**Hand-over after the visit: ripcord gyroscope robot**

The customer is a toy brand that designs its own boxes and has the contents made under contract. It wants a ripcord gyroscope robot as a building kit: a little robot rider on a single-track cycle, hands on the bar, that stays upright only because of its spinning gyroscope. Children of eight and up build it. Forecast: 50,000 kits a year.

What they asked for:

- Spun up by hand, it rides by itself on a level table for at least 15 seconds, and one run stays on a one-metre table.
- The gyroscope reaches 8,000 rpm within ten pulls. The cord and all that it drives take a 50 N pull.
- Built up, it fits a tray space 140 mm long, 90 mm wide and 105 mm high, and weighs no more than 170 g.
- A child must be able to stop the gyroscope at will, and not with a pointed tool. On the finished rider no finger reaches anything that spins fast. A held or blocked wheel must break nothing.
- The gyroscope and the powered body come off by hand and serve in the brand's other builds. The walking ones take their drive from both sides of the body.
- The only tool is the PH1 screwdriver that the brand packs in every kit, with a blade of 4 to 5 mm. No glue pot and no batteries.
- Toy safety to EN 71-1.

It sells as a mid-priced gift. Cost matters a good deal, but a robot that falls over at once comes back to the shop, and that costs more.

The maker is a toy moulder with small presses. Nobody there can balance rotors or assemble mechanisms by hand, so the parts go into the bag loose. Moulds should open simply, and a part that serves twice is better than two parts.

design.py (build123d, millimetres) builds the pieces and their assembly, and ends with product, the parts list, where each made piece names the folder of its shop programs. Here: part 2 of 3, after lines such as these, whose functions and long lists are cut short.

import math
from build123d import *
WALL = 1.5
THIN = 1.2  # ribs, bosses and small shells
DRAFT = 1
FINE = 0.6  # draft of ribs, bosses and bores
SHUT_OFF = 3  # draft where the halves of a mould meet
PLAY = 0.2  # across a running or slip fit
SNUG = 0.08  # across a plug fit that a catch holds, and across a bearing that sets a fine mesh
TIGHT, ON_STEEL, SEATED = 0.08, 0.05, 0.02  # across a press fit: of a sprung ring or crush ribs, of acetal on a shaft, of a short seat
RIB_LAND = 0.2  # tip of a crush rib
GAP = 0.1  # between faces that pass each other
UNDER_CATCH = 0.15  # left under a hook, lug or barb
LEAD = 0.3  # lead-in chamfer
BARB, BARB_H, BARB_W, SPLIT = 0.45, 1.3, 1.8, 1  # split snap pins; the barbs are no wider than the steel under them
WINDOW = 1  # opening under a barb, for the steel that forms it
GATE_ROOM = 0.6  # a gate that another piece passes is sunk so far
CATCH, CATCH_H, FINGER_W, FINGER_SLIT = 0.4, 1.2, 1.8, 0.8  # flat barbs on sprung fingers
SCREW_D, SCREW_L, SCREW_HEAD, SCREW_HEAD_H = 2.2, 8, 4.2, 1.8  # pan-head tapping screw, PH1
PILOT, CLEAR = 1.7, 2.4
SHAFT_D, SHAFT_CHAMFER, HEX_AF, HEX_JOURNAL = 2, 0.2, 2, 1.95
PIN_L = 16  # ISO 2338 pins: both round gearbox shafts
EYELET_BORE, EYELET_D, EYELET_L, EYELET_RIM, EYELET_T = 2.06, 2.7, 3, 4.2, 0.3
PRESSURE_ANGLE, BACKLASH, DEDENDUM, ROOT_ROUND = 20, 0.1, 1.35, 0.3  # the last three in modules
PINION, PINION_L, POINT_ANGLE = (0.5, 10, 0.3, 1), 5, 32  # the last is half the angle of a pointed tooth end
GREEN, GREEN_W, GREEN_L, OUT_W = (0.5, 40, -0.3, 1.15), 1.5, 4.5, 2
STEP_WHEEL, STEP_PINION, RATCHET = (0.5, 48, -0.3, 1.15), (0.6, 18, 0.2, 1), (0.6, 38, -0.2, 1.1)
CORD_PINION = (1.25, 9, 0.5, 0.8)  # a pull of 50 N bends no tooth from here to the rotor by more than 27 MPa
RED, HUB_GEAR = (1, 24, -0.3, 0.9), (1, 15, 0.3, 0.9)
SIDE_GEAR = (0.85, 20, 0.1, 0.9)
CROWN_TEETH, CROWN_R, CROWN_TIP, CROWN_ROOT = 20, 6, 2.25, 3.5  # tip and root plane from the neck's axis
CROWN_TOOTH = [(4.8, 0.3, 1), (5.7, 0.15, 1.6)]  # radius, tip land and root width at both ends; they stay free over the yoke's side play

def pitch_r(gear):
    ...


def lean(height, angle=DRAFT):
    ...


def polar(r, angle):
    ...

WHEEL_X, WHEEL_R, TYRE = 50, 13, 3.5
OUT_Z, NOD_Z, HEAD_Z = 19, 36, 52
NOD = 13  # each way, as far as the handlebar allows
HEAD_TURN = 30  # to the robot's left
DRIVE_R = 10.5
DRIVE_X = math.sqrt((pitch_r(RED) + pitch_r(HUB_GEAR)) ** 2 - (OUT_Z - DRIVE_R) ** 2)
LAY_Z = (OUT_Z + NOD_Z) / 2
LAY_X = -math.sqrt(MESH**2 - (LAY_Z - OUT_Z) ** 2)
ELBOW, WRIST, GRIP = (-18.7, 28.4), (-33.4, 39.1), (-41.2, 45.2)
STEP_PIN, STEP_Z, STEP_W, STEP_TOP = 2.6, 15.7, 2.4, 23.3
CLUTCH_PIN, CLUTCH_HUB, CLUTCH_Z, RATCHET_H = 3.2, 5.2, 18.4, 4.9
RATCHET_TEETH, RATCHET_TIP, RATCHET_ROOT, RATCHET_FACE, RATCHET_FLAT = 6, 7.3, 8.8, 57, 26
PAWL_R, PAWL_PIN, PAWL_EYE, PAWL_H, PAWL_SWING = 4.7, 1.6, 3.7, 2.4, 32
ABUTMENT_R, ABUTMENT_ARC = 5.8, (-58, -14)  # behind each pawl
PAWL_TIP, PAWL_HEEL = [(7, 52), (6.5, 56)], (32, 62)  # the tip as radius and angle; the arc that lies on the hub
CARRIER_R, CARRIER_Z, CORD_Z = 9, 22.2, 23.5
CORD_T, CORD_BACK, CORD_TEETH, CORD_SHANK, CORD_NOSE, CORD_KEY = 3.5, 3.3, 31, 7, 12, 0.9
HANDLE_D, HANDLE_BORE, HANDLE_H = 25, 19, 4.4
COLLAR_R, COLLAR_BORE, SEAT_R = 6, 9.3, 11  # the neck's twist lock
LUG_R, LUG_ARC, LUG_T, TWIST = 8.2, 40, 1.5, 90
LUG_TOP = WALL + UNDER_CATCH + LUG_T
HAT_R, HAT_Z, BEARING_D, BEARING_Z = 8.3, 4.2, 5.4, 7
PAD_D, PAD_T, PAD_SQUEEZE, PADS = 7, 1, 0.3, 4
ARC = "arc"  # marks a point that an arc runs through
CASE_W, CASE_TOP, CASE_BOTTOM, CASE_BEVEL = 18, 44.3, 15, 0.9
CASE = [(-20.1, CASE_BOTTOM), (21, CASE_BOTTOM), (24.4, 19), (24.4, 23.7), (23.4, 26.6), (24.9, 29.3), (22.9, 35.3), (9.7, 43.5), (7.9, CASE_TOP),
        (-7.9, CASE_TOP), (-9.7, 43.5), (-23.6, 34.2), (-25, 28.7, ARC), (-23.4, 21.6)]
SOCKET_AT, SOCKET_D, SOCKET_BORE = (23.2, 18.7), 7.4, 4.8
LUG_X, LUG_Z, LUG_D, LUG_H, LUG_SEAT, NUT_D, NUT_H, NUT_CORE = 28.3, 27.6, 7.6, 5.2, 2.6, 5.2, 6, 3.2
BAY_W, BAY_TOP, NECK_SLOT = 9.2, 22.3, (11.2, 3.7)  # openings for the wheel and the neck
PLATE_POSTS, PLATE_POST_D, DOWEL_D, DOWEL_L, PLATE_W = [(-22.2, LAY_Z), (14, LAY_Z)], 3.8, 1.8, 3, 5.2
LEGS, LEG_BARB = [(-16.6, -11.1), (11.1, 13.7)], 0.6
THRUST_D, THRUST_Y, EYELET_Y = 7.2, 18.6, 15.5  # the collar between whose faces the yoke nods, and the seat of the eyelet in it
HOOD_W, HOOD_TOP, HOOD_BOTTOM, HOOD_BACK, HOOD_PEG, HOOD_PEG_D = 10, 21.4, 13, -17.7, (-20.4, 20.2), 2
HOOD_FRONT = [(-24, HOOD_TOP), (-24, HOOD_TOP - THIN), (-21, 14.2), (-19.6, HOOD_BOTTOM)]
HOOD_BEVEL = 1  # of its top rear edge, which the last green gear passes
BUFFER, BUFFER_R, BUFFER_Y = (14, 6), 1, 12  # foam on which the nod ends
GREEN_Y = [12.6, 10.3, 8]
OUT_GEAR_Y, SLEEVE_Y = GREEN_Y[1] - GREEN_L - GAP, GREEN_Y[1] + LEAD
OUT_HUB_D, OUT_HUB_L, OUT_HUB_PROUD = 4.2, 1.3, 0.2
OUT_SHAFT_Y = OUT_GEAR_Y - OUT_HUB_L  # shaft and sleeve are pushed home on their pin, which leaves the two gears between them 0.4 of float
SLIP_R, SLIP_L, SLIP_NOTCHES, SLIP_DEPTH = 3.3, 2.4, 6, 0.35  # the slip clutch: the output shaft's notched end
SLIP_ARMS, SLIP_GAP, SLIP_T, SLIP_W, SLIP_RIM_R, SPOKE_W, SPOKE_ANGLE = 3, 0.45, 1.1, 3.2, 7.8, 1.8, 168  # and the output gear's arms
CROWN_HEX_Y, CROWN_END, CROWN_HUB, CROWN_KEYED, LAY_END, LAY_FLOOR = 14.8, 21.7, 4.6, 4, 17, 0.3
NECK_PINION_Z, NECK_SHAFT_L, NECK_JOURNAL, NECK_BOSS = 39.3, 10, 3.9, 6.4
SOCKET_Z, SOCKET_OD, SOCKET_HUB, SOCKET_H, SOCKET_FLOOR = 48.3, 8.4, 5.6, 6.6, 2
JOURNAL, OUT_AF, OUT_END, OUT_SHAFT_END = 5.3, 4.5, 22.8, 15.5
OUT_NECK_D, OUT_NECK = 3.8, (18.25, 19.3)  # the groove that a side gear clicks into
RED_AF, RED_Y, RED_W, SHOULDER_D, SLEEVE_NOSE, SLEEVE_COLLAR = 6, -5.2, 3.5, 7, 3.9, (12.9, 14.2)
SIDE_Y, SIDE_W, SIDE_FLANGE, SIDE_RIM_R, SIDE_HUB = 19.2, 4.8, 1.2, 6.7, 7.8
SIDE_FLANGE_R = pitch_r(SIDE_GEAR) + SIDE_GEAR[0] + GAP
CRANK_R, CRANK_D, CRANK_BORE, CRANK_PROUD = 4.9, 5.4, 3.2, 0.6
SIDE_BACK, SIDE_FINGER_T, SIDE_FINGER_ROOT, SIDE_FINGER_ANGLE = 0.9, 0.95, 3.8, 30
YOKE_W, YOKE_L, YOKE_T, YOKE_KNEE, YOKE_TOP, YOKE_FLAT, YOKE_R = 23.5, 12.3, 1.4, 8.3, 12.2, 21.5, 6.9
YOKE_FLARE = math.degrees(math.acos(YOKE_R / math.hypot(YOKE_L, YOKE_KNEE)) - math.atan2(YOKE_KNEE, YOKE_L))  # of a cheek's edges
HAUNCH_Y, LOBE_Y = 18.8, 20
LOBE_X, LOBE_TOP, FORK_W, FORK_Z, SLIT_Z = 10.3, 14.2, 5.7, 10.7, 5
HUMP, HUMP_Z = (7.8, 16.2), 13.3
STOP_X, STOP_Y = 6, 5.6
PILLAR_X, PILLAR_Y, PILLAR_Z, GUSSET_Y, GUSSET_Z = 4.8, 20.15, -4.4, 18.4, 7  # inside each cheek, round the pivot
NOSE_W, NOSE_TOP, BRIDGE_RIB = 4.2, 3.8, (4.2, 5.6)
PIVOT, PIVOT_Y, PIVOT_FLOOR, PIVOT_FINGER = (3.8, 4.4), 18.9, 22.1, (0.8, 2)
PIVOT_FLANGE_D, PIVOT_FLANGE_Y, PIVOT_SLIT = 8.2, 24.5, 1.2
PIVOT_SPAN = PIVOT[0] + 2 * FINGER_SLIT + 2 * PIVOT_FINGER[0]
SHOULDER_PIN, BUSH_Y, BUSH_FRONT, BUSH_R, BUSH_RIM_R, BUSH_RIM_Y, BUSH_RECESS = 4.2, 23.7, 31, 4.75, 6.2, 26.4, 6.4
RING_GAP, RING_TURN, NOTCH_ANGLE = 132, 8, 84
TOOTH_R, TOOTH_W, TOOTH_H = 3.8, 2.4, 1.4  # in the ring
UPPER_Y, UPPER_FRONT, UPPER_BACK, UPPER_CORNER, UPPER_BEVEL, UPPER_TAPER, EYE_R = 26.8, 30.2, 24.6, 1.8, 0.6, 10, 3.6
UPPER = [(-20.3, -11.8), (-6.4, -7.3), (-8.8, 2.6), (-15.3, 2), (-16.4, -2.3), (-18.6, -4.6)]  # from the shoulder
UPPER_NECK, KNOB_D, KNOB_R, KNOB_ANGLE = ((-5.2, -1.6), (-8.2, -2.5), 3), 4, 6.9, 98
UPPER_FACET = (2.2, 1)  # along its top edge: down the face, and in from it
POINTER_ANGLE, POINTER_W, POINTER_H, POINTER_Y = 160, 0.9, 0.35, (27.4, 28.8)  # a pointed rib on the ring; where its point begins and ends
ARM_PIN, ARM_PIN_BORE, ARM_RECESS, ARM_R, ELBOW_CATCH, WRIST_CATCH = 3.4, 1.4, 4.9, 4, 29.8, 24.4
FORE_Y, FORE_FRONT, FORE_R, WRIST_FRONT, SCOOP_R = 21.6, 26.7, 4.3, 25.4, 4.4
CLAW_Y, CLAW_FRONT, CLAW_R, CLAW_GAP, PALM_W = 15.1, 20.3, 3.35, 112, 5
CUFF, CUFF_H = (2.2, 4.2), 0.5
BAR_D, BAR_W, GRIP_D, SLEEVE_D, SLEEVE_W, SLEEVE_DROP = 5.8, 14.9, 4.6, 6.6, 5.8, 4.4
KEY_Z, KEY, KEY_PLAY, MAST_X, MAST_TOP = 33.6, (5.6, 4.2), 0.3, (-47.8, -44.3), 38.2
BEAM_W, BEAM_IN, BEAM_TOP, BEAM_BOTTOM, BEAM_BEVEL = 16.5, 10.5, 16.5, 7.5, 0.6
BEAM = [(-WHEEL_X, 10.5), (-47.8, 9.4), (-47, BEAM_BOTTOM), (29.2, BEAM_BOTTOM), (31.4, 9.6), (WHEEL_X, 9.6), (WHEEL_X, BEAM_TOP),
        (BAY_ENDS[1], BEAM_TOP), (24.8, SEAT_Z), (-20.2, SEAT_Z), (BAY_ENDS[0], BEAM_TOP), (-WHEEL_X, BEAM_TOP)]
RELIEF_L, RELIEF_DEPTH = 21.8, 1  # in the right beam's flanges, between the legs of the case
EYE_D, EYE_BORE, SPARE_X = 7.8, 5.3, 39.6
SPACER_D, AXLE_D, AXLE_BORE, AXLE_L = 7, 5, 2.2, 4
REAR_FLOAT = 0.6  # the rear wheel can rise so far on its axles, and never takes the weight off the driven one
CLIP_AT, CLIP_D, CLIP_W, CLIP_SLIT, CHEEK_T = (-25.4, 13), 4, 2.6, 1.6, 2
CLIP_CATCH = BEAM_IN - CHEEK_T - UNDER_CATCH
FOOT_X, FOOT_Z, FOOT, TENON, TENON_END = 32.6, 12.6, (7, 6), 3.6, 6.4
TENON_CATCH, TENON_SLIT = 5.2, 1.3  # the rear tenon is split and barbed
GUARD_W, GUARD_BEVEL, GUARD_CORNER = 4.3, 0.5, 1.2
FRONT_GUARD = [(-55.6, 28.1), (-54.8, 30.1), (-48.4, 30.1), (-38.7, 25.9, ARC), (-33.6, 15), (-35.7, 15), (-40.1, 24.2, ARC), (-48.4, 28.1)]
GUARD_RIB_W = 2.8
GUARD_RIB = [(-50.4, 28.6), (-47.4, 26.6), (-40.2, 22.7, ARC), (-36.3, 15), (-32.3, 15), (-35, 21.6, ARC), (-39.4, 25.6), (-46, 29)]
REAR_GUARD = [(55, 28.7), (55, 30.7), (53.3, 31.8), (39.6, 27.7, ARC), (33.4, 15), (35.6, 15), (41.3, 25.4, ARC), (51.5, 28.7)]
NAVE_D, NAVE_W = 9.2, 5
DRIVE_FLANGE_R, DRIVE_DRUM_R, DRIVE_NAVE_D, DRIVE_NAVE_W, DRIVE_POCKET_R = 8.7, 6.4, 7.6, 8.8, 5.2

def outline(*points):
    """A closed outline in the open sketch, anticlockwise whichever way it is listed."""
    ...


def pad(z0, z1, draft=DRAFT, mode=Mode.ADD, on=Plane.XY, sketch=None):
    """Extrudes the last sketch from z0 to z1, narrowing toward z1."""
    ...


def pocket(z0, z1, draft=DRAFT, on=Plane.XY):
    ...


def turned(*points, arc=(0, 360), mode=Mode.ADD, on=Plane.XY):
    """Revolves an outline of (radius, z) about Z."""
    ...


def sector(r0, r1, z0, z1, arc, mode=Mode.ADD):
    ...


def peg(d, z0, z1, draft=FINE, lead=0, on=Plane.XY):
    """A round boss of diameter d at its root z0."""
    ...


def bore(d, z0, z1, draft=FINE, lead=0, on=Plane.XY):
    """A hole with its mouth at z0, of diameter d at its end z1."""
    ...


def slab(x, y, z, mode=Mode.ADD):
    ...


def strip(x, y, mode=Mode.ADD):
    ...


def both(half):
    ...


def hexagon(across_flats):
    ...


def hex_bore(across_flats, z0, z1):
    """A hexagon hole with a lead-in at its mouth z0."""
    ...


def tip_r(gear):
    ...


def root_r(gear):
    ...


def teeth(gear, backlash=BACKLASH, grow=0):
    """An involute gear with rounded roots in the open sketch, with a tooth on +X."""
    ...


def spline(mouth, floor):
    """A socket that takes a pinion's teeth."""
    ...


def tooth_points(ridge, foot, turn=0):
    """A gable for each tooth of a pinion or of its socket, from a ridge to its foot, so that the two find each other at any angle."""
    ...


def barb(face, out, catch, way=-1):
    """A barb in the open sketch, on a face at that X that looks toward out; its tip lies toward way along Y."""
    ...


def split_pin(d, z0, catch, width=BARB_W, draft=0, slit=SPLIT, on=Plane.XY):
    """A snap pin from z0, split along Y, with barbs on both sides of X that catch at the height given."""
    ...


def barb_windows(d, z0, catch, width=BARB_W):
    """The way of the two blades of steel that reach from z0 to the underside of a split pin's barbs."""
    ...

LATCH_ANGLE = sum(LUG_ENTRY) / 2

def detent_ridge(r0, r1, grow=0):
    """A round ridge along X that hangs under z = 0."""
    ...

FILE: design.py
def make_eyelet():
    with BuildPart() as eyelet:
        turned((EYELET_BORE / 2, -EYELET_L), (EYELET_D / 2, -EYELET_L), (EYELET_D / 2, 0), (EYELET_RIM / 2, 0), (EYELET_RIM / 2, EYELET_T),
               (EYELET_BORE / 2 + 0.2, EYELET_T), (EYELET_BORE / 2, EYELET_T - 0.2))
    return eyelet.part


def make_rotor_pinion():
    """Its teeth are pointed at the end that enters a socket."""
    with BuildPart() as pinion:
        with BuildSketch():
            teeth(PINION)
        extrude(amount=PINION_L)
        with BuildPart(mode=Mode.SUBTRACT):
            sector(root_r(PINION) + SNUG, tip_r(PINION) + 1, 0, 1, (0, 360))
            add(tooth_points(0, 1), mode=Mode.SUBTRACT)
            slab(both(PINION_L), both(PINION_L), (0.8, 1), Mode.SUBTRACT)
        for z0, z1 in ((0, PINION_L), (PINION_L, 0)):
            bore(SHAFT_D - ON_STEEL, z0, z1, 0, LEAD)
    return pinion.part


# ---- Ripcord and freewheel
def make_step_up_gear():
    with BuildPart() as gear:
        with BuildSketch():
            teeth(STEP_WHEEL)
        extrude(amount=STEP_W)
        with BuildSketch():
            teeth(STEP_PINION)
        pad(STEP_W, STEP_TOP - STEP_Z, 0)
        bore(STEP_PIN + GAP, STEP_TOP - STEP_Z, 0, 0, LEAD)
        hub_r, rim_r = STEP_PIN / 2 + WALL, root_r(STEP_WHEEL) - WALL
        turned((hub_r, 0), (rim_r, 0), (rim_r - LEAD, GATE_ROOM), (hub_r + LEAD, GATE_ROOM), mode=Mode.SUBTRACT)
    return gear.part


def make_ratchet_wheel():
    pitch = 360 / RATCHET_TEETH
    tooth = [(RATCHET_TIP, -pitch + 4), (RATCHET_ROOT, -RATCHET_FLAT), (RATCHET_ROOT, -RATCHET_FLAT / 2, ARC), (RATCHET_ROOT, 0), (RATCHET_TIP, 0)]
    with BuildPart() as wheel:
        with BuildSketch():
            teeth(RATCHET)
        extrude(amount=RATCHET_H)
        with BuildSketch():
            outline(*[(*polar(r, RATCHET_FACE + a + k * pitch), *mark) for k in range(RATCHET_TEETH) for r, a, *mark in tooth])
        pocket(RATCHET_H, THIN, 0)
        bore(2 * (CARRIER_R + PLAY), RATCHET_H, CARRIER_Z - CLUTCH_Z - GAP, 0)
        bore(CLUTCH_PIN + GAP, 0, THIN, 0, 0.2)
    return wheel.part


def make_cord_pinion():
    """Its disc carries the two pawls, which a pull flings out into the ratchet."""
    under, top = CLUTCH_Z + THIN + 0.05 - CARRIER_Z, CORD_Z + CORD_T - CARRIER_Z
    with BuildPart() as pinion:
        peg(2 * CARRIER_R, 0, THIN, 0)
        slab((CARRIER_R - GATE_ROOM, CARRIER_R), both(CARRIER_R), (0, THIN), Mode.SUBTRACT)
        with BuildSketch():
            teeth(CORD_PINION)
        pad(THIN, top, 0)
        peg(CLUTCH_HUB, 0, under, 0)
        with PolarLocations(PAWL_R, 2):
            peg(PAWL_PIN, 0, -PAWL_H, 0, 0.2)
        # The pins only guide the pawls: each eye bears on an abutment
        with BuildSketch():
            with PolarLocations(0, 2):
                Polygon((0, 0), *[polar(2 * ABUTMENT_R, a) for a in ABUTMENT_ARC])
            Circle(ABUTMENT_R, mode=Mode.INTERSECT)
            with PolarLocations(PAWL_R, 2):
                Circle((PAWL_EYE + GAP) / 2, mode=Mode.SUBTRACT)
        pad(0, -PAWL_H, 0)
        bore(CLUTCH_PIN + GAP, top, under, 0, LEAD)
    return pinion.part


def make_pawl():
    heel_r = CLUTCH_HUB / 2 + 0.02
    points = [(PAWL_R + PAWL_EYE / 2 - 0.2, 4), PAWL_TIP[0], PAWL_TIP[1], (heel_r, PAWL_HEEL[1]), (heel_r, sum(PAWL_HEEL) / 2, ARC), (heel_r, PAWL_HEEL[0]),
              (PAWL_R - PAWL_EYE / 2 + 0.2, 4)]
    with BuildPart() as pawl:
        with BuildSketch():
            outline(*[(polar(r, a)[0] - PAWL_R, polar(r, a)[1], *mark) for r, a, *mark in points])
            Circle(PAWL_EYE / 2)
            Circle((PAWL_PIN + PLAY + GAP) / 2, mode=Mode.SUBTRACT)
        extrude(amount=PAWL_H)
    return pawl.part


def make_ripcord():
    """A rack that runs flat side down between the shell's guides, and is pulled right out by its ring."""
    module = CORD_PINION[0]
    pitch, tip, root = math.pi * module, -module, module
    half = lambda y: (pitch / 2 - BACKLASH * module) / 2 + math.copysign(lean(y, PRESSURE_ANGLE), y)
    start = HANDLE_D / 2 + CORD_SHANK
    end = start + CORD_TEETH * pitch
    nose, foot = end + CORD_NOSE, root - ROOT_ROUND * module / 2
    rack = [point for k in range(CORD_TEETH) for x in [start + (k + 0.5) * pitch] for point in (
        (x - half(foot), foot), (x - half(tip), tip), (x + half(tip), tip), (x + half(foot), foot), (x + pitch / 2, root, ARC))]
    with BuildPart() as cord:
        with BuildSketch():
            outline((HANDLE_BORE / 2 + 1, CORD_BACK), (HANDLE_BORE / 2 + 1, tip), (start - 2, tip), (start - 0.5, foot), *rack[:-1], (end, root),
                    (nose - 1, root), (nose, (root + CORD_BACK) / 2, ARC), (nose - 1, CORD_BACK))
        extrude(amount=CORD_T)
        # A rebate along its back clears the shell's key
        slab((HANDLE_D / 2 + 1, nose), (CORD_BACK - CORD_KEY, CORD_BACK), (CORD_T - CORD_KEY, CORD_T), Mode.SUBTRACT)
        peg(HANDLE_D, 0, HANDLE_H, DRAFT, 0.5)
        bore(HANDLE_BORE, HANDLE_H, 0, DRAFT, 0.5)
    return cord.part


# ---- Gearbox
def case_openings():
    """What is left open between the two halves: for the wheel and the gears below, for the hood in front, for the neck above."""
    with BuildPart() as openings:
        for x, y, depth in (((HOOD_BACK - 1, LUG_X + 1), (0, BAY_TOP), BAY_W), (both(tip_r(GREEN) + GAP), (0, OUT_Z - 1), SLEEVE_COLLAR[1] + PLAY),
                            ((-LUG_X, HOOD_BACK + GAP), (0, HOOD_TOP + GAP), HOOD_W + 0.05), (both(NECK_SLOT[0] / 2), (CASE_TOP - 3, HEAD_Z), NECK_SLOT[1])):
            with BuildSketch():
                strip(x, y)
                offset(amount=lean(depth + 1, SHUT_OFF), kind=Kind.INTERSECTION)
            pad(-1, depth, SHUT_OFF)
    return openings.part


def case_room(inset, depth):
    with BuildPart() as room:
        with BuildSketch():
            outline(*CASE)
            offset(amount=-inset, kind=Kind.INTERSECTION)
        pad(0, depth)
    return room.part


def case_half(lug_d, lug_h):
    """What the two halves have in common."""
    inside = CASE_W - WALL
    with BuildPart() as half:
        with BuildSketch():
            outline(*CASE)
        pad(0, CASE_W - CASE_BEVEL)
        with BuildSketch():
            add(half.faces().sort_by(Axis.Z)[-1].moved(Pos(0, 0, CASE_BEVEL - CASE_W)))
        pad(CASE_W - CASE_BEVEL, CASE_W, 45)
        with BuildSketch():
            with Locations((0, LUG_Z)):
                SlotCenterToCenter(2 * LUG_X, lug_d)
        pad(0, lug_h)
        add(case_room(WALL, inside), mode=Mode.SUBTRACT)
        add(case_openings(), mode=Mode.SUBTRACT)
        # A socket for the kit's other builds; it is flat below, where it lies over the beam
        with BuildSketch():
            with Locations(SOCKET_AT):
                Circle(SOCKET_D / 2)
            strip((0, LUG_X), (0, CASE_BOTTOM + lean(BEAM_IN)), Mode.SUBTRACT)
        pad(BAY_W, CASE_W + 0.1, FINE)
        with Locations(SOCKET_AT):
            bore(SOCKET_BORE, CASE_W + 0.1, BAY_W + WALL)
        # A collar on the nod axis sets the yoke sideways and takes the crown shaft's eyelet; a boss takes the hood's peg
        with Locations((0, NOD_Z)):
            peg(THRUST_D, CASE_W, THRUST_Y, lead=LEAD)
            peg(BEARING_D, inside, EYELET_Y)
            bore(EYELET_D - SEATED, EYELET_Y, THRUST_Y, 0, LEAD)
        with Locations(HOOD_PEG):
            peg(HOOD_PEG_D + 2 * THIN - 0.1, inside, HOOD_W + 0.05)
            bore(HOOD_PEG_D + GAP, HOOD_W + 0.05, HOOD_W + 3.5, 0, 0.2)
        # Two legs hook under the beam
        for x0, x1 in LEGS:
            with BuildSketch(Plane.YZ.offset(x0)):
                catch, face = BEAM_BOTTOM - UNDER_CATCH, BEAM_IN - 0.05
                Polygon((catch - 2, BAY_W), (CASE_BOTTOM + 0.8, BAY_W), (CASE_BOTTOM + 0.8, face), (catch, face), (catch, BEAM_IN + LEG_BARB),
                        (catch - 0.3, BEAM_IN + LEG_BARB), (catch - 2, face - 0.4))
            extrude(amount=x1 - x0)
    return half.part


def output_bearing(end):
    """A boss that is flat below, where it passes over the beam."""
    with BuildSketch() as boss:
        with Locations((0, OUT_Z)):
            Circle(JOURNAL / 2 + WALL)
        strip(both(JOURNAL), (0, CASE_BOTTOM + lean(CASE_W)), Mode.SUBTRACT)
    pad(CASE_W - WALL, end, FINE, sketch=boss.sketch)
    with Locations((0, OUT_Z)):
        bore(JOURNAL + GAP, end, CASE_W, lead=0.2)


def plate_posts(end):
    """Posts that clamp the gear plate; the front one is part of the wall."""
    with Locations(*PLATE_POSTS):
        peg(PLATE_POST_D, CASE_W - WALL, end)
    with BuildSketch() as web:
        strip((PLATE_POSTS[0][0] - PLATE_POST_D / 2 - 0.2, PLATE_POSTS[0][0]), (LAY_Z - 1.4, LAY_Z + 1.4))
    pad(CASE_W - WALL, end, FINE, sketch=web.sketch)


def make_left_case():
    with BuildPart() as case:
        add(case_half(LUG_D, LUG_H))
        with Locations((-LUG_X, LUG_Z), (LUG_X, LUG_Z)):
            bore(SCREW_HEAD + 0.6, LUG_H, LUG_SEAT)
            bore(CLEAR, 0, LUG_SEAT, 0)
        # Bearing of the output shaft, and dowel holes
        output_bearing(RED_W - RED_Y + PLAY)
        plate_posts(0)
        with Locations(*PLATE_POSTS):
            bore(DOWEL_D + GAP, 0, DOWEL_L + 0.5, 0, 0.2)
    return case.part


def make_right_case():
    with BuildPart() as case:
        add(case_half(NUT_D, NUT_H))
        with Locations((-LUG_X, LUG_Z), (LUG_X, LUG_Z)):
            bore(PILOT, 0, NUT_H, lead=0.2)
        with Locations((NUT_CORE - LUG_X, LUG_Z), (LUG_X - NUT_CORE, LUG_Z)):
            bore(PILOT, 0, NUT_H - WALL)
        # Bearing of the output sleeve, seat of the lay shaft, and dowels
        output_bearing(SLEEVE_COLLAR[1] + PLAY)
        with Locations((LAY_X, LAY_Z)):
            peg(SHAFT_D + 2 * WALL, CASE_W - WALL, GREEN_Y[0] + GAP)
            bore(SHAFT_D + GAP / 2, GREEN_Y[0] + GAP, LAY_END + GAP, lead=LEAD)
        plate_posts(WALL + GAP)
        with Locations(*PLATE_POSTS):
            peg(DOWEL_D + 0.04, WALL + GAP, -DOWEL_L, lead=LEAD)
        mirror(about=Plane.XY, mode=Mode.REPLACE)
    return case.part


def make_gear_plate():
    """Holds the inner end of the lay shaft; its arm keeps the crown gear from going too deep into mesh"""
    (front, _), (rear, _) = PLATE_POSTS
    boss = GREEN_Y[2] - GREEN_L - PLAY
    with BuildPart() as plate:
        with BuildSketch():
            strip((front - 0.7, rear), both(PLATE_W / 2))
            with Locations((rear, 0)):
                Circle(PLATE_W / 2)
                Circle((DOWEL_D + GAP) / 2, mode=Mode.SUBTRACT)
            with Locations((front - 1, 0)):
                SlotCenterToCenter(2.4, DOWEL_D + GAP, mode=Mode.SUBTRACT)
            # The plate's Y points down
            SlotCenterPoint((0, (LAY_Z - NOD_Z) / 2), (0, LAY_Z - NOD_Z), PLATE_W - 0.2)
            with Locations((0, LAY_Z - NOD_Z)):
                Circle(HEX_AF / 2 + 0.4, mode=Mode.SUBTRACT)
        extrude(amount=WALL)
        with Locations((LAY_X, 0)):
            peg(SHAFT_D + 2 * WALL, WALL, boss)
            peg(SHAFT_D + 2 * WALL, 0, LAY_FLOOR - THIN)
            bore(SHAFT_D + GAP / 2, boss, LAY_FLOOR, 0, LEAD)
    return plate.part


def make_hood():
    """The intake under the chest, clamped between the halves."""
    eave = HOOD_TOP - THIN
    with BuildPart() as hood:
        with BuildSketch():
            strip((HOOD_FRONT[0][0] - 1, HOOD_BACK), both(HOOD_W))
        pad(eave, HOOD_BOTTOM, FINE)
        slab((HOOD_FRONT[0][0], HOOD_BACK), both(HOOD_W), (eave, HOOD_TOP))
        with BuildSketch():
            strip((HOOD_FRONT[0][0] - 2, HOOD_BACK - THIN), both(HOOD_W - THIN))
        pocket(HOOD_BOTTOM, eave, FINE)
        with BuildSketch(Plane.XZ):
            outline(*HOOD_FRONT, (0, HOOD_BOTTOM), (0, HOOD_TOP))
        extrude(amount=HOOD_W + 1, both=True, mode=Mode.INTERSECT)
        chamfer(hood.edges().filter_by(Axis.Y).group_by(Axis.Z)[-1].sort_by(Axis.X)[-1], HOOD_BEVEL)
        for side in (-1, 1):
            with Locations((HOOD_PEG[0], 0, HOOD_PEG[1])):
                peg(HOOD_PEG_D, side * (HOOD_W - 0.5), side * (HOOD_W + 3), 0, LEAD, Plane.XZ)
    return hood.part


def make_nod_buffer():
    with BuildPart() as foam:
        with BuildSketch():
            RectangleRounded(*BUFFER, BUFFER_R)
        extrude(amount=PAD_T)
    return foam.part


def make_neck_shaft():
    with BuildPart() as shaft:
        with BuildSketch():
            hexagon(HEX_AF)
        extrude(amount=NECK_SHAFT_L)
    return shaft.part


def make_crown_shaft():
    """Its round ends run in the case's eyelets and carry the head's pivots. As it always turns, their friction never opposes a nod."""
    with BuildPart() as shaft:
        with BuildSketch():
            hexagon(HEX_AF)
        extrude(amount=CROWN_HEX_Y, both=True)
        for side in (-1, 1):
            peg(HEX_JOURNAL, side * CROWN_HEX_Y, side * CROWN_END, 0, SHAFT_CHAMFER)
    return shaft.part


def make_hex_pinion():
    with BuildPart() as pinion:
        with BuildSketch():
            teeth(PINION)
        extrude(amount=PINION_L)
        hex_bore(HEX_AF - ON_STEEL, PINION_L, 0)
        hex_bore(HEX_AF - ON_STEEL, 0, PINION_L)
    return pinion.part


def make_neck_socket():
    """Takes the rotor's lower pinion as a spline. Its stem is the neck shaft's round journal, and the stop for that shaft's pinion"""
    stem, points = NECK_PINION_Z + PINION_L - SOCKET_Z, SOCKET_H - 1.5
    with BuildPart() as socket:
        peg(SOCKET_HUB, SOCKET_FLOOR - THIN, 0)
        peg(NECK_JOURNAL, 0, stem, 0, 0.2)
        peg(SOCKET_OD, SOCKET_FLOOR - THIN, SOCKET_H)
        spline(SOCKET_H, SOCKET_FLOOR)
        with BuildPart(mode=Mode.SUBTRACT):
            peg(2 * tip_r(PINION) + 0.4, points + GAP, SOCKET_H, 0)
            add(tooth_points(SOCKET_H, points, 180 / PINION[1]), mode=Mode.SUBTRACT)
        hex_bore(HEX_AF - ON_STEEL, stem, NECK_PINION_Z + NECK_SHAFT_L - SOCKET_Z)
    return socket.part


def make_crown_gear():
    """It slides on its shaft. The thrust of its teeth holds its long hub against the left eyelet, which sets the depth of the mesh."""
    height = CROWN_ROOT - CROWN_TIP
    back, front = CROWN_ROOT - EYELET_Y + EYELET_T + GAP / 2, CROWN_ROOT - GAP
    with BuildPart() as tooth:
        for r, land, root in CROWN_TOOTH:
            with BuildSketch(Plane.YZ.offset(r)):
                Polygon((-root / 2, 0), (root / 2, 0), (land / 2, height), (-land / 2, height))
        loft(ruled=True)
    with BuildPart() as crown:
        peg(2 * CROWN_R, 0, -THIN, 0)
        peg(CROWN_HUB + 2 * lean(back, FINE), -THIN, back)
        peg(CROWN_HUB, 0, front)
        with PolarLocations(0, CROWN_TEETH):
            add(tooth.part)
        hex_bore(HEX_AF + GAP / 2, front, -CROWN_KEYED)
        bore(HEX_AF + 0.45, back, -CROWN_KEYED)
    return crown.part


def make_green_gear():
    with BuildPart() as gear:
        with BuildSketch():
            teeth(GREEN)
        extrude(amount=GREEN_W)
        with BuildSketch():
            teeth(PINION)
        pad(GREEN_W, GREEN_L, 0)
        bore(SHAFT_D + SNUG, 0, GREEN_L, 0, LEAD)
    return gear.part


def hex_end(y0, way):
    """The end of the output shaft that a side gear clicks on, for a piece whose Z is 0 at y0 and points that way."""
    neck, z0, z1 = (y - way * y0 for y in (*OUT_NECK, OUT_END))
    peg(OUT_NECK_D, neck, z0, 0)
    with BuildSketch() as end:
        hexagon(OUT_AF)
    pad(z0, z1, 0, sketch=end.sketch)
    turned((OUT_AF, z1 - 0.5), (OUT_AF / 2 + 0.45, z1 - 0.5), (OUT_AF / 2 - 0.2, z1), (OUT_AF, z1), mode=Mode.SUBTRACT)


def make_output_gear():
    """The last wheel of the train, and its slip clutch: three sprung arms drive the output shaft by its notches."""
    arm, point = SLIP_R + SLIP_GAP, SLIP_R - SLIP_DEPTH
    tooth = RIB_LAND / 2 + arm - point
    with BuildPart() as gear:
        with BuildSketch():
            teeth(GREEN)
        extrude(amount=OUT_W)
        peg(2 * root_r(GREEN) - PLAY, OUT_W, SLIP_W)
        bore(2 * SLIP_RIM_R, SLIP_W, 0, 0)
        with BuildSketch():
            with PolarLocations(0, SLIP_ARMS):
                Polygon((-SLIP_RIM_R + 0.4, arm), (-tooth, arm), (-RIB_LAND / 2, point), (RIB_LAND / 2, point), (tooth, arm), (tooth, arm + SLIP_T),
                        (-SLIP_RIM_R + 1, arm + SLIP_T))
            with PolarLocations(0, SLIP_ARMS, SPOKE_ANGLE):
                strip((SLIP_R + SNUG, SLIP_RIM_R + 0.3), both(SPOKE_W / 2))
        extrude(amount=SLIP_W)
        # Between the arms, spokes lead to a hub on the steel pin
        with BuildSketch():
            with PolarLocations(0, SLIP_ARMS, SPOKE_ANGLE):
                strip((0, SLIP_R + SLIP_GAP), both(SPOKE_W / 2))
        extrude(amount=OUT_HUB_L - OUT_HUB_PROUD)
        peg(OUT_HUB_D, -OUT_HUB_PROUD, OUT_HUB_L - OUT_HUB_PROUD, 0)
        bore(SHAFT_D + SNUG, -OUT_HUB_PROUD, SLIP_W, 0, 0.2)
    return gear.part

def make_output_shaft():
    """The left half of the output: the clutch's notches, the red gear's seat, a journal and a side gear's hexagon."""
    seat, grip = OUT_SHAFT_Y - RED_Y, OUT_SHAFT_Y - OUT_SHAFT_END + PIN_L
    journal = (seat + RED_W - 0.5, OUT_SHAFT_Y + OUT_NECK[0])
    with BuildPart() as shaft:
        with BuildSketch():
            Circle(SLIP_R)
            with PolarLocations(SLIP_R - SLIP_DEPTH - RIB_LAND / 2, SLIP_NOTCHES, 90):
                Polygon((0, 0), (1, -1), (1, 1), mode=Mode.SUBTRACT)
        extrude(amount=SLIP_L)
        turned((SLIP_R - 0.5, 0), (SLIP_R + 0.1, 0), (SLIP_R + 0.1, 0.6), mode=Mode.SUBTRACT)
        peg(SHOULDER_D + 2 * lean(seat - SLIP_L, FINE), SLIP_L, seat)
        with BuildSketch():
            hexagon(RED_AF)
        pad(seat, journal[0], 0)
        peg(JOURNAL + 2 * lean(journal[1] - journal[0], FINE), *journal)
        hex_end(OUT_SHAFT_Y, -1)
        bore(SHAFT_D - ON_STEEL, 0, grip, 0, LEAD)
        bore(SHAFT_D - 0.4, OUT_SHAFT_Y + OUT_END, grip + 2 * THIN)
    return shaft.part


def make_output_sleeve():
    start = SLEEVE_Y
    with BuildPart() as sleeve:
        peg(SHOULDER_D, *(y - start for y in SLEEVE_COLLAR), 0)
        peg(SLEEVE_NOSE, SLEEVE_COLLAR[0] - start, 0)
        peg(JOURNAL + 2 * lean(CASE_W - SLEEVE_COLLAR[1], FINE), SLEEVE_COLLAR[1] - start, OUT_NECK[0] - start)
        hex_end(start, 1)
        bore(SHAFT_D - ON_STEEL, 0, OUT_SHAFT_END - start, 0, 0.2)
        bore(SHAFT_D - 0.2, OUT_END - start, OUT_SHAFT_END - start + WALL)
    return sleeve.part


def make_red_gear():
    rim_r, hub_r = pitch_r(RED) - 3.2, RED_AF / 2 + 1.8
    with BuildPart() as gear:
        with BuildSketch():
            teeth(RED)
        extrude(amount=RED_W)
        for z0, z1 in ((0, (RED_W - WALL) / 2), (RED_W, (RED_W + WALL) / 2)):
            turned((hub_r, z0), (rim_r, z0), (rim_r - 0.4, z1), (hub_r + 0.4, z1), mode=Mode.SUBTRACT)
        hex_bore(RED_AF + 0.05, 0, RED_W)
    return gear.part


def finger_slot():
    """Frees a finger in the side gear's hub, from the back"""
    face, free = (OUT_AF + SNUG) / 2, lean(SIDE_BACK + SIDE_FINGER_ROOT, SHUT_OFF)
    with BuildPart() as slot, Locations(Rot(0, 0, SIDE_FINGER_ANGLE)):
        with BuildSketch() as window:
            strip((face - CATCH - LEAD - free, face + SIDE_FINGER_T + WINDOW + free), both(FINGER_W / 2 + FINGER_SLIT + 2 * free))
        pad(-SIDE_BACK, SIDE_FINGER_ROOT, SHUT_OFF, sketch=window.sketch)
        with BuildSketch() as finger:
            strip((0, face + SIDE_FINGER_T + free / 2), both(FINGER_W / 2 + free))
        pad(SIDE_FINGER_ROOT, -SIDE_BACK, SHUT_OFF, Mode.SUBTRACT, sketch=finger.sketch)
    return slot.part


def make_side_gear():
    with BuildPart() as gear:
        with BuildSketch():
            teeth(SIDE_GEAR)
        pad(SIDE_FLANGE, SIDE_W, FINE)
        peg(2 * SIDE_FLANGE_R, 0, SIDE_FLANGE, DRAFT)
        bore(2 * SIDE_RIM_R, SIDE_W, SIDE_FLANGE)
        # The hub, a rib, and a crank hole for the walking builds
        peg(SIDE_HUB, SIDE_FLANGE, SIDE_W)
        with BuildSketch():
            strip(both(0.55), (SIDE_HUB / 2 - 0.5, SIDE_RIM_R + 0.3))
        pad(SIDE_FLANGE, SIDE_W - 0.3, FINE)
        with Locations((0, -CRANK_R)):
            peg(CRANK_D, SIDE_FLANGE, SIDE_W + CRANK_PROUD)
            bore(CRANK_BORE, SIDE_W + CRANK_PROUD, 0)
        with BuildSketch():
            strip(both(THIN / 2), (-CRANK_R, 0))
        pocket(SIDE_W + CRANK_PROUD, SIDE_FLANGE, FINE)
        # It slips on the hexagon up to the journal, and the barb on its finger drops into the groove there
        peg(SIDE_HUB - THIN, 0, -SIDE_BACK)
        with BuildSketch():
            hexagon(OUT_AF + SNUG)
        pocket(-SIDE_BACK, SIDE_W - 2, 0)
        with BuildSketch():
            hexagon(OUT_AF + PLAY)
        pocket(SIDE_W + CRANK_PROUD, SIDE_W - 2)
        add(finger_slot(), mode=Mode.SUBTRACT)
        with BuildSketch(Plane.XZ.rotated((0, 0, SIDE_FINGER_ANGLE))):
            face = (OUT_AF + SNUG) / 2
            outline((face + 0.2, 0), (face - CATCH + 0.05, 0), (face - CATCH + 0.05, -0.2), (face, -SIDE_BACK), (face + 0.2, -SIDE_BACK))
        extrude(amount=FINGER_W / 2, both=True)
    return gear.part


def yoke_flank(z):
    return YOKE_W - lean(z, FINE)


def make_yoke():
    under, seat = YOKE_TOP - YOKE_T, HEAD_Z - NOD_Z
    lug = seat + LUG_TOP - LUG_T, seat + LUG_TOP
    inner = lambda z: YOKE_W - YOKE_T - lean(z + YOKE_R, FINE)
    mirrored = lambda points: [*points, *[(-a, *rest) for a, *rest in points[::-1]]]
    with BuildPart() as yoke:
        # A bridge with two cheeks, and an arched lobe on each
        with BuildSketch(Plane.YZ):
            outline(*mirrored([(yoke_flank(YOKE_R), -YOKE_R), (YOKE_W, 0), (yoke_flank(YOKE_KNEE), YOKE_KNEE), (YOKE_FLAT, YOKE_TOP)]))
        extrude(amount=YOKE_L, both=True)
        with BuildPart():
            with BuildSketch(Plane.XZ):
                outline(*mirrored([(LOBE_X, YOKE_KNEE), (LOBE_X - 1.4, LOBE_TOP - 1.8, ARC), (FORK_W - 0.6, LOBE_TOP)]))
            extrude(amount=YOKE_W, both=True)
            with BuildSketch(Plane.YZ):
                for side in (-1, 1):
                    outline((side * (LOBE_Y - GAP), YOKE_KNEE), (side * yoke_flank(YOKE_KNEE), YOKE_KNEE), (side * yoke_flank(LOBE_TOP), LOBE_TOP),
                            (side * LOBE_Y, LOBE_TOP))
            extrude(amount=YOKE_L, both=True, mode=Mode.INTERSECT)
        slab(both(YOKE_L), (HUMP[0] - THIN, HUMP[1] + THIN), (under, HUMP_Z + THIN))
        # Collar, lugs and seat of the head's twist lock
        turned((SEAT_R - WALL, YOKE_TOP), (SEAT_R, YOKE_TOP), (SEAT_R - 0.1, seat), (SEAT_R - WALL + 0.1, seat))
        peg(2 * COLLAR_R + 2 * lean(seat - YOKE_TOP, FINE), YOKE_TOP, lug[1], lead=0.2)
        bore(COLLAR_BORE, lug[1], YOKE_TOP)
        with PolarLocations(0, 2):
            turned((COLLAR_R - 0.3, lug[0]), (LUG_R, lug[0]), (LUG_R, lug[1] - LEAD), (LUG_R - LEAD, lug[1]), (COLLAR_R - 0.3, lug[1]), arc=both(LUG_ARC / 2))
        with Locations((0, 0, seat)), PolarLocations(0, 2, LATCH_ANGLE + HEAD_TURN):
            add(detent_ridge(SEAT_R - WALL - LEAD, SEAT_R + LEAD, 0.03), mode=Mode.SUBTRACT)
        add(lug_windows(), mode=Mode.SUBTRACT)
        with BuildSketch(Plane.YZ):
            outline(*mirrored([(inner(-YOKE_R - 1), -YOKE_R - 1), (inner(YOKE_KNEE - 0.7), YOKE_KNEE - 0.7), (HAUNCH_Y, under)]))
            strip(HUMP, (under - 1, HUMP_Z))
        extrude(amount=YOKE_L, both=True, mode=Mode.SUBTRACT)
        with BuildSketch(Plane.XZ):
            outline((YOKE_L, seat + 5), (-YOKE_L, seat + 5), (-YOKE_L, YOKE_KNEE), polar(YOKE_R, 180 + YOKE_FLARE), (0, -YOKE_R, ARC),
                    polar(YOKE_R, -YOKE_FLARE), (YOKE_L, YOKE_KNEE))
        extrude(amount=YOKE_W + 1, both=True, mode=Mode.INTERSECT)
        # Ribs run from the seat to the cheeks, over the bridge and through its hump; the head lies on them too
        with BuildSketch():
            for side in (-1, 1):
                for way in (-1, 1):
                    strip([way * x for x in BRIDGE_RIB], (side * (SEAT_R - WALL - 0.5), side * (LOBE_Y + LEAD)))
        pad(YOKE_TOP - GAP, seat, FINE)
        with BuildSketch():
            for way in (-1, 1):
                strip([way * x for x in BRIDGE_RIB], (HUMP[0] - LEAD, HUMP[1] + LEAD))
        pad(HUMP_Z, under, FINE)
        # A gusseted pillar inside each cheek holds the pivot; its nose bears on the case's collar
        with BuildPart():
            with BuildSketch():
                strip(both(PILLAR_X), both(YOKE_W))
            pad(under + 0.5, PILLAR_Z, FINE)
            with BuildSketch(Plane.YZ):
                for side in (-1, 1):
                    outline(*[(side * y, z) for y, z in (
                        (PILLAR_Y + 0.05, PILLAR_Z), (YOKE_W - 1, PILLAR_Z), (YOKE_W - 1, YOKE_KNEE), (HAUNCH_Y + 1, under + 0.5), (GUSSET_Y - 0.05, under + 0.5),
                        (GUSSET_Y, GUSSET_Z), (PILLAR_Y - 0.02, PIVOT[1] / 2 + LEAD))])
            extrude(amount=YOKE_L, both=True, mode=Mode.INTERSECT)
        for side in (-1, 1):
            slab(both(NOSE_W / 2), (side * (THRUST_Y + UNDER_CATCH), side * (PILLAR_Y + 1)), ((PIVOT[1] + SNUG) / 2, NOSE_TOP))
            # The yoke is lowered over the crown shaft's ends through these slots, which the pivots then close
            slab(both(SHAFT_D / 2 + GAP), (side * PILLAR_Y - side, side * (CROWN_END + LEAD)), (PILLAR_Z, 0), Mode.SUBTRACT)
            add(pivot_window(side), mode=Mode.SUBTRACT)
        add(yoke_forks(), mode=Mode.SUBTRACT)
        # Bearing of the neck socket, and ribs that end the nod on the buffer and on the case
        peg(NECK_BOSS, under, NECK_PINION_Z + PINION_L + PLAY - NOD_Z)
        bore(NECK_JOURNAL + GAP, YOKE_TOP, NECK_PINION_Z + PINION_L + PLAY - NOD_Z, 0, LEAD)
        for y, top, on in ((-STOP_Y, under, 0), (STOP_Y, under, 0), (BUFFER_Y, HUMP_Z, PAD_T - PAD_SQUEEZE)):
            with BuildSketch():
                strip(both(STOP_X), (y - THIN / 2, y + THIN / 2))
            pad(top, (CASE_TOP - lean(abs(y) - THIN / 2) + on - NOD_Z + polar(STOP_X, NOD)[1]) / polar(1, NOD)[0], FINE)
    return yoke.part


def pivot_window(side):
    with BuildPart() as window:
        with BuildSketch(Plane.XZ.offset(-side * (PILLAR_Y - 0.5))):
            Rectangle(PIVOT[0] + SNUG, PIVOT[1] + SNUG)
            Rectangle(PIVOT_SPAN + SNUG, PIVOT_FINGER[1] + PLAY)
        extrude(amount=-side * (YOKE_W - PILLAR_Y + 1))
    return window.part


def make_pivot():
    """Built for the right side. It clicks into the yoke's cheek as a closed bearing round the crown shaft, and is the shoulder's split pin."""
    with BuildPart() as pivot:
        with BuildSketch(Plane.YZ):
            outline((PIVOT_Y, LEAD - PIVOT[1] / 2), (PIVOT_Y + LEAD, -PIVOT[1] / 2), (YOKE_W, -PIVOT[1] / 2), (YOKE_W, PIVOT[1] / 2), (PIVOT_Y + LEAD, PIVOT[1] / 2),
                    (PIVOT_Y, PIVOT[1] / 2 - LEAD))
        extrude(amount=PIVOT[0] / 2, both=True)
        with BuildSketch():
            catch = PILLAR_Y - GAP
            for side in (-1, 1):
                face, back = side * PIVOT_SPAN / 2, side * (PIVOT_SPAN / 2 - PIVOT_FINGER[0])
                strip((back, face), (catch, YOKE_W))
                strip((back, face - side * 0.3), (catch - CATCH_H, catch))
                barb(face, side, catch)
        extrude(amount=PIVOT_FINGER[1] / 2, both=True)
        peg(PIVOT_FLANGE_D, -YOKE_W, -PIVOT_FLANGE_Y, 0, on=Plane.XZ)
        split_pin(SHOULDER_PIN, 0.3 - PIVOT_FLANGE_Y, BARB_H + 0.3 - BUSH_FRONT, slit=PIVOT_SLIT, on=Plane.XZ)
        bore(HEX_JOURNAL + GAP, -PIVOT_Y, -PIVOT_FLOOR, 0, LEAD, Plane.XZ)
    return pivot.part


def lug_windows():
    top = HEAD_Z - NOD_Z + LUG_TOP - LUG_T
    with BuildPart() as windows:
        with PolarLocations(0, 2):
            turned((COLLAR_R - 0.3, YOKE_KNEE), (LUG_R + 0.5, YOKE_KNEE), (LUG_R + 0.05, top), (COLLAR_R - 0.1, top), arc=both(LUG_ARC))
        with BuildSketch():
            Rectangle(3 * LUG_R, 2 * (polar(LUG_R, LUG_ARC / 2)[1] + lean(top - YOKE_KNEE, SHUT_OFF)) + GAP)
        pad(YOKE_KNEE, top, SHUT_OFF, Mode.INTERSECT)
    return windows.part


def yoke_forks():
    """The slot between the two lobes of each cheek, with the slit below it; behind the cheek it runs down to the nose over the pivot."""
    r = FORK_W / 2
    with BuildPart() as forks:
        for side in (-1, 1):
            with BuildSketch(Plane.XZ.offset(side * (CASE_W - 0.4))):
                outline((r + 1.2, LOBE_TOP + 0.4), (r + 0.05, LOBE_TOP - 1), (r, FORK_Z), (0, FORK_Z - r, ARC), (-r, FORK_Z), (-r - 0.05, LOBE_TOP - 1),
                        (-r - 1.2, LOBE_TOP + 0.4))
                strip(both(SPLIT / 2), (SLIT_Z, FORK_Z))
            extrude(amount=side * (YOKE_W - CASE_W + 1))
            for z in (NOSE_TOP, FORK_Z):
                with BuildSketch(Plane.XY.offset(z)):
                    free = lean(z - NOSE_TOP, SHUT_OFF)
                    strip(both(NOSE_W / 2 + GAP + free), (side * (CASE_W + PLAY - 0.03 - free), side * (YOKE_W - YOKE_T + lean(z, FINE))))
            loft(ruled=True)
    return forks.part


# ---- Arms: X along the piece, Z outward from the robot's middle
FORE_L, HAND_L = math.dist(ELBOW, WRIST), math.dist(WRIST, GRIP)
UPPER_ELBOW = (ELBOW[0], ELBOW[1] - NOD_Z)


def snap_eye(z0, catch, z1):
    """A hole for a split pin that enters at z0, with a recess for its barbs."""
    bore(ARM_PIN + PLAY, z0, z1, 0, LEAD)
    bore(ARM_RECESS, z1, catch - GAP, 0)


def sunk_pin(z0, z1, catch):
    """A hollow split pin that rises from the floor of a well, so that its prongs are long enough to spring."""
    bore(ARM_PIN + 2 * WINDOW + PLAY, z1, z0 + THIN)
    split_pin(ARM_PIN, z0 + THIN, catch, draft=FINE)
    bore(ARM_PIN_BORE, catch + BARB_H, z0 + THIN + LEAD)
    add(barb_windows(ARM_PIN, z0, catch), mode=Mode.SUBTRACT)


def tooth_slot():
    """Open to the back of the shoulder, for the tooth that keeps the upper arm from sliding off"""
    with BuildPart() as slot:
        with BuildSketch():
            strip((-BUSH_RIM_R - 1, 2 * PLAY - TOOTH_R), both(TOOTH_W / 2 + 2 * PLAY))
        pad(BUSH_Y, UPPER_Y + TOOTH_H + UNDER_CATCH, SHUT_OFF)
    return slot.part


def make_shoulder():
    with BuildPart() as bush:
        peg(2 * BUSH_RIM_R, BUSH_Y, BUSH_RIM_Y, lead=LEAD)
        peg(2 * BUSH_R + 2 * lean(BUSH_FRONT - BUSH_RIM_Y, FINE), BUSH_RIM_Y, BUSH_FRONT)
        # A lobe keys it in the gap of the upper arm's ring
        turned((BUSH_R - 1, BUSH_RIM_Y), (BUSH_RIM_R - LEAD - 0.1, BUSH_RIM_Y), (BUSH_RIM_R - LEAD - 0.2, BUSH_FRONT), (BUSH_R - 1, BUSH_FRONT),
               arc=both(RING_GAP / 2 - 1))
        for angle in both(NOTCH_ANGLE):
            with Locations(Rot(0, 0, angle)):
                slab((BUSH_R - 1, BUSH_R + 1), both(1.1), (BUSH_FRONT - WALL, BUSH_FRONT), Mode.SUBTRACT)
        add(tooth_slot(), mode=Mode.SUBTRACT)
        bore(PIVOT_FLANGE_D + 2 * PLAY, BUSH_Y, PIVOT_FLANGE_Y + PLAY)
        bore(SHOULDER_PIN + PLAY, PIVOT_FLANGE_Y + PLAY, BUSH_FRONT, 0, LEAD)
        bore(BUSH_RECESS, BUSH_FRONT, BUSH_FRONT - BARB_H - 0.4)
    return bush.part


def make_left_upper_arm():
    start, end, width = UPPER_NECK
    with BuildPart() as arm:
        with BuildSketch() as plan:
            outline(*UPPER)
            fillet(plan.vertices().filter_by(lambda v: math.dist((v.X, v.Y), UPPER_ELBOW) > 2 * EYE_R + 1), UPPER_CORNER)
        pad(UPPER_Y, UPPER_FRONT)
        chamfer(arm.faces().sort_by(Axis.Z)[-1].edges(), UPPER_BEVEL)
        edge = Vector(UPPER[2]) - Vector(UPPER[3])
        with BuildSketch(Plane((*UPPER[3], UPPER_FRONT), x_dir=edge.rotate(Axis.Z, 90), z_dir=edge)):
            Polygon((-UPPER_FACET[0], 0), (UPPER_FACET[0], -2 * UPPER_FACET[1]), (UPPER_FACET[0], 0))
        extrude(amount=2 * edge.length, both=True, mode=Mode.SUBTRACT)
        # Behind the elbow it is cut back, where the forearm swings past
        with BuildSketch():
            add(plan.sketch)
            with Locations(UPPER_ELBOW):
                Circle(FORE_R + 0.6, mode=Mode.SUBTRACT)
        pad(UPPER_Y, UPPER_BACK, UPPER_TAPER)
        with BuildSketch():
            outline(*UPPER)
            offset(amount=-UPPER_CORNER, kind=Kind.INTERSECTION)
            with Locations(UPPER_ELBOW):
                Circle(FORE_R + 0.6 + UPPER_CORNER, mode=Mode.SUBTRACT)
        pocket(UPPER_BACK, UPPER_FRONT - WALL - 0.2)
        with Locations(UPPER_ELBOW):
            peg(2 * EYE_R, UPPER_Y, UPPER_FRONT + GAP, lead=0.2)
            snap_eye(UPPER_Y, ELBOW_CATCH, UPPER_FRONT + GAP)
        # An open ring with a knob at each end, and a tooth inside, clips on the shoulder
        with BuildSketch():
            SlotCenterPoint(tuple((a + b) / 2 for a, b in zip(start, end)), end, width)
            Circle(BUSH_R + 0.5, mode=Mode.SUBTRACT)
        pad(UPPER_Y, UPPER_FRONT - 0.4)
        grip = BUSH_R - TIGHT / 2
        turned((grip + lean(BUSH_FRONT - UPPER_Y, FINE), UPPER_Y), (BUSH_RIM_R, UPPER_Y), (BUSH_RIM_R - 0.1, BUSH_FRONT - LEAD),
               (BUSH_RIM_R - 0.1 - LEAD, BUSH_FRONT), (grip, BUSH_FRONT),
               arc=(RING_TURN + RING_GAP / 2, RING_TURN + 360 - RING_GAP / 2))
        with Locations(Rot(0, 0, RING_TURN)):
            slab((-BUSH_R - 0.5, -TOOTH_R), both(TOOTH_W / 2), (UPPER_Y, UPPER_Y + TOOTH_H))
        with Locations((0, 0, (UPPER_Y + BUSH_FRONT) / 2)), PolarLocations(0, 2, KNOB_ANGLE):
            peg(KNOB_D, BUSH_R + 0.5, KNOB_R, 0, LEAD, Plane.YZ)
        with BuildSketch():
            half = POINTER_W / 2
            outline((0, POINTER_Y[0]), (half, POINTER_Y[1]), (half, BUSH_FRONT - LEAD), (-half, BUSH_FRONT - LEAD), (-half, POINTER_Y[1]))
        with Locations(Rot(0, 0, POINTER_ANGLE)):
            pad(BUSH_RIM_R - LEAD, BUSH_RIM_R + POINTER_H, 0, on=Plane.YZ)
    return arm.part


def make_right_upper_arm():
    with BuildPart() as arm:
        add(make_left_upper_arm())
        mirror(about=Plane.XY, mode=Mode.REPLACE)
    return arm.part


def make_forearm():
    with BuildPart() as arm:
        with BuildSketch():
            with Locations((FORE_L / 2, 0)):
                SlotCenterToCenter(FORE_L, 2 * FORE_R)
        pad(FORE_Y, FORE_FRONT)
        chamfer(arm.faces().sort_by(Axis.Z)[-1].edges().filter_by(GeomType.LINE), UPPER_BEVEL)
        # Cored from the inner side
        with BuildSketch():
            strip((FORE_R, FORE_L - SCOOP_R - 0.8), both(FORE_R - WALL))
        pocket(FORE_Y, FORE_FRONT - WALL)
        sunk_pin(FORE_Y, FORE_FRONT, ELBOW_CATCH)
        with Locations((FORE_L, 0)):
            turned((0, WRIST_FRONT), (SCOOP_R - 0.7, WRIST_FRONT), (SCOOP_R + 0.3, FORE_FRONT), (0, FORE_FRONT), mode=Mode.SUBTRACT)
            snap_eye(FORE_Y, WRIST_CATCH, WRIST_FRONT)
    return arm.part


def make_claw():
    with BuildPart() as claw:
        with BuildSketch():
            Circle(ARM_R)
            strip((0, HAND_L), both(PALM_W / 2))
            with Locations((HAND_L, 0)):
                Circle(CLAW_R)
                Polygon((0, 0), polar(2 * CLAW_R, -CLAW_GAP / 2), polar(2 * CLAW_R, CLAW_GAP / 2), mode=Mode.SUBTRACT)
                Circle((GRIP_D + GAP) / 2, mode=Mode.SUBTRACT)
                with Locations(*[polar((CLAW_R + (GRIP_D + GAP) / 2) / 2, a) for a in both(CLAW_GAP / 2)]):
                    Circle((CLAW_R - (GRIP_D + GAP) / 2) / 2 - 0.01)
        pad(CLAW_Y, CLAW_FRONT, FINE)
        peg(2 * (ARM_R - lean(CLAW_FRONT - CLAW_Y, FINE)), CLAW_FRONT, FORE_Y - GAP)
        # A cuff stands between the palm and the claw
        with BuildSketch():
            with Locations((HAND_L - CLAW_R - CUFF[0] / 2 + LEAD, 0)):
                RectangleRounded(*CUFF, 0.8)
        pad(CLAW_FRONT, CLAW_FRONT + CUFF_H)
        # Cored from the inner side
        with BuildSketch():
            strip((ARM_R + 0.4, HAND_L - CLAW_R - 0.2), both(PALM_W / 2 - THIN))
        pocket(CLAW_Y, CLAW_FRONT - WALL)
        bore(ARM_PIN + 2 * WINDOW + LEAD, CLAW_Y, CLAW_Y + WALL)
        sunk_pin(CLAW_Y + WALL, FORE_Y - GAP, WRIST_CATCH)
    return claw.part


# ---- Chassis
def beam_plan(inset=0):
    outline(*BEAM)
    if inset:
        offset(amount=-inset, kind=Kind.INTERSECTION)


AXLES = [((-WHEEL_X, WHEEL_R), NAVE_W, 0), ((WHEEL_X, WHEEL_R), NAVE_W, REAR_FLOAT), ((DRIVE_X, DRIVE_R), DRIVE_NAVE_W, 0)]


def make_left_beam():
    inside = BEAM_W - THIN - 0.1
    with BuildPart() as beam:
        with BuildSketch():
            beam_plan()
        pad(BEAM_IN, BEAM_W)
        chamfer(beam.faces().sort_by(Axis.Z)[-1].edges().filter_by(lambda e: e.length > 15), BEAM_BEVEL)
        # Three hollow stub axles and a spare socket stand in the channel
        eyes = [*[at for at, *_ in AXLES], (SPARE_X, WHEEL_R)]
        with Locations(*eyes):
            peg(EYE_D, BEAM_IN, BEAM_W + 0.05, lead=0.2)
        with BuildSketch():
            beam_plan(THIN + 0.1)
            with Locations(*eyes):
                Circle(EYE_D / 2 - GAP, mode=Mode.SUBTRACT)
            # A cross rib braces each tenon
            with Locations((-FOOT_X, FOOT_Z), (FOOT_X, FOOT_Z)):
                Rectangle(THIN, BEAM_TOP, mode=Mode.SUBTRACT)
        pocket(BEAM_IN, inside)
        for at, nave, relief in AXLES:
            with Locations(at):
                peg(SPACER_D + 0.3, BEAM_IN, nave + PLAY)
                with Locations((0, relief / 2)):
                    peg(AXLE_D - relief, nave + PLAY, nave - AXLE_L, lead=LEAD)
                    bore(AXLE_BORE, nave + PLAY + WALL, nave - AXLE_L)
                bore(EYE_BORE - 0.2, BEAM_W + 0.05, nave + PLAY + WALL)
        with Locations((SPARE_X, WHEEL_R)):
            bore(EYE_BORE, BEAM_W + 0.05, BEAM_IN + THIN)
        # A split pin clips into the front mudguard; square tenons plug into both mudguards, and the rear one clicks in
        with Locations(CLIP_AT):
            split_pin(CLIP_D, inside, CLIP_CATCH, CLIP_W, FINE, CLIP_SLIT)
            add(barb_windows(CLIP_D, BEAM_W, CLIP_CATCH, CLIP_W), mode=Mode.SUBTRACT)
        side = TENON + 2 * lean(inside - BEAM_IN, FINE)
        for x, end in ((-FOOT_X, TENON_END), (FOOT_X, TENON_CATCH - CATCH_H)):
            with BuildSketch():
                with Locations((x, FOOT_Z)):
                    Rectangle(side, side)
            pad(inside, end, FINE)
            chamfer(beam.edges().filter_by_position(Axis.Z, end - 0.01, end + 0.01).filter_by(lambda e: abs(e.center().X - x) < TENON), LEAD)
            with Locations((x, FOOT_Z)):
                bore(THIN, end, inside)
        with BuildSketch(Plane.XZ.offset(-FOOT_Z)):
            for way in (-1, 1):
                face = FOOT_X + way * (TENON / 2 - lean(BEAM_IN - TENON_CATCH, FINE))
                barb(face, way, TENON_CATCH)
                outline((face - way * 0.4, BEAM_IN), (face + way * CATCH, BEAM_IN), (face + way * (CATCH + 0.05), inside), (face - way * 0.4, inside))
        extrude(amount=TENON / 2 - 0.4, both=True)
        with BuildSketch():
            with Locations((FOOT_X, FOOT_Z)):
                Rectangle(TENON_SLIT + 2 * lean(BEAM_IN - TENON_CATCH, FINE), 2 * TENON)
        pocket(TENON_CATCH - CATCH_H, BEAM_IN, FINE)
    return beam.part


def gear_relief():
    """Room for the second green gear, which hangs down beside the right beam and floats along its pin."""
    with BuildPart() as relief:
        with BuildSketch():
            strip(both(RELIEF_L / 2), (BEAM_BOTTOM - 1, BEAM_TOP))
        pad(BEAM_IN, BEAM_IN + RELIEF_DEPTH, SHUT_OFF)
    return relief.part


def make_right_beam():
    with BuildPart() as beam:
        add(make_left_beam())
        add(gear_relief(), mode=Mode.SUBTRACT)
        mirror(about=Plane.XY, mode=Mode.REPLACE)
    return beam.part


def mudguard_half(points, x):
    """Half a mudguard with the foot that spaces the beams."""
    with BuildPart() as half:
        with BuildSketch():
            outline(*points)
        pad(0, GUARD_W)
        axle = Vector(math.copysign(WHEEL_X, x), WHEEL_R, GUARD_W)
        chamfer(half.faces().sort_by(Axis.Z)[-1].edges().filter_by(lambda e: (e.center() - axle).length > WHEEL_R + TYRE), GUARD_BEVEL)
        with BuildSketch():
            with Locations((x, FOOT_Z)):
                Rectangle(*FOOT)
        pad(0, BEAM_IN, FINE)
    return half.part


def mortise(x):
    """A square hole in the foot, tapered like the beam's tenon."""
    with BuildSketch() as hole:
        with Locations((x, FOOT_Z)):
            Rectangle(TENON + SNUG, TENON + SNUG)
    pad(BEAM_IN, 0, FINE, Mode.SUBTRACT, sketch=hole.sketch)


def make_front_mudguard():
    mast = Plane.YZ.offset(MAST_X[1])
    with BuildPart() as guard:
        add(mudguard_half(FRONT_GUARD, -FOOT_X))
        with BuildSketch(Plane.XZ):
            tip = FRONT_GUARD[0][0]
            Polygon((tip - 1, GUARD_W - GUARD_CORNER - 1), (tip + GUARD_CORNER + 1, GUARD_W + 1), (tip - 1, GUARD_W + 1))
        extrude(amount=-MAST_TOP, mode=Mode.SUBTRACT)
        # A rib stiffens the arch that carries the handlebar
        with BuildSketch():
            outline(*GUARD_RIB)
        pad(0, GUARD_RIB_W)
        # A cheek reaches back to the beam's split pin
        with BuildSketch():
            with Locations(CLIP_AT):
                Circle(CLIP_D / 2 + THIN + 0.1)
            strip((-FOOT_X + 2, CLIP_AT[0]), (FOOT_Z - 2.5, FOOT_Z + 2.5))
        pad(BEAM_IN - CHEEK_T, BEAM_IN, 0)
        with Locations(CLIP_AT):
            bore(CLIP_D + PLAY + GAP, BEAM_IN, BEAM_IN - CHEEK_T, 0, LEAD)
        mortise(-FOOT_X)
        mirror(about=Plane.XY)
        # The mast takes the handlebar's key
        foot, r, depth = FRONT_GUARD[2][1] - 1.7, GUARD_W - GAP, MAST_X[0] - MAST_X[1]
        for z0, z1, draft in ((0, depth + GUARD_BEVEL, 0), (depth + GUARD_BEVEL, depth, 45)):
            with BuildSketch():
                outline((foot, -r), (MAST_TOP - r, -r), (MAST_TOP, 0, ARC), (MAST_TOP - r, r), (foot, r))
            pad(z0, z1, draft, on=mast)
        with BuildSketch():
            with Locations((KEY_Z, 0)):
                SlotOverall(*KEY)
        pocket(0, depth, 0, mast)
        with BuildSketch():
            with Locations((KEY_Z, 0)):
                SlotOverall(KEY[0] + 2 * LEAD, KEY[1] + 2 * LEAD)
        pocket(depth, depth + LEAD, 45, mast)
    return guard.part


def barb_room():
    """Open to the underside of the rear foot; the barbs of both beams catch at its ends"""
    with BuildPart() as room:
        slab((FOOT_X - TENON / 2 - CATCH - GAP, FOOT_X + TENON / 2 + CATCH + GAP), (-BEAM_TOP, FOOT_Z + TENON / 2 + GAP), both(TENON_CATCH + GAP))
    return room.part


def make_rear_mudguard():
    with BuildPart() as guard:
        add(mudguard_half(REAR_GUARD, FOOT_X))
        mortise(FOOT_X)
        mirror(about=Plane.XY)
        add(barb_room(), mode=Mode.SUBTRACT)
    return guard.part
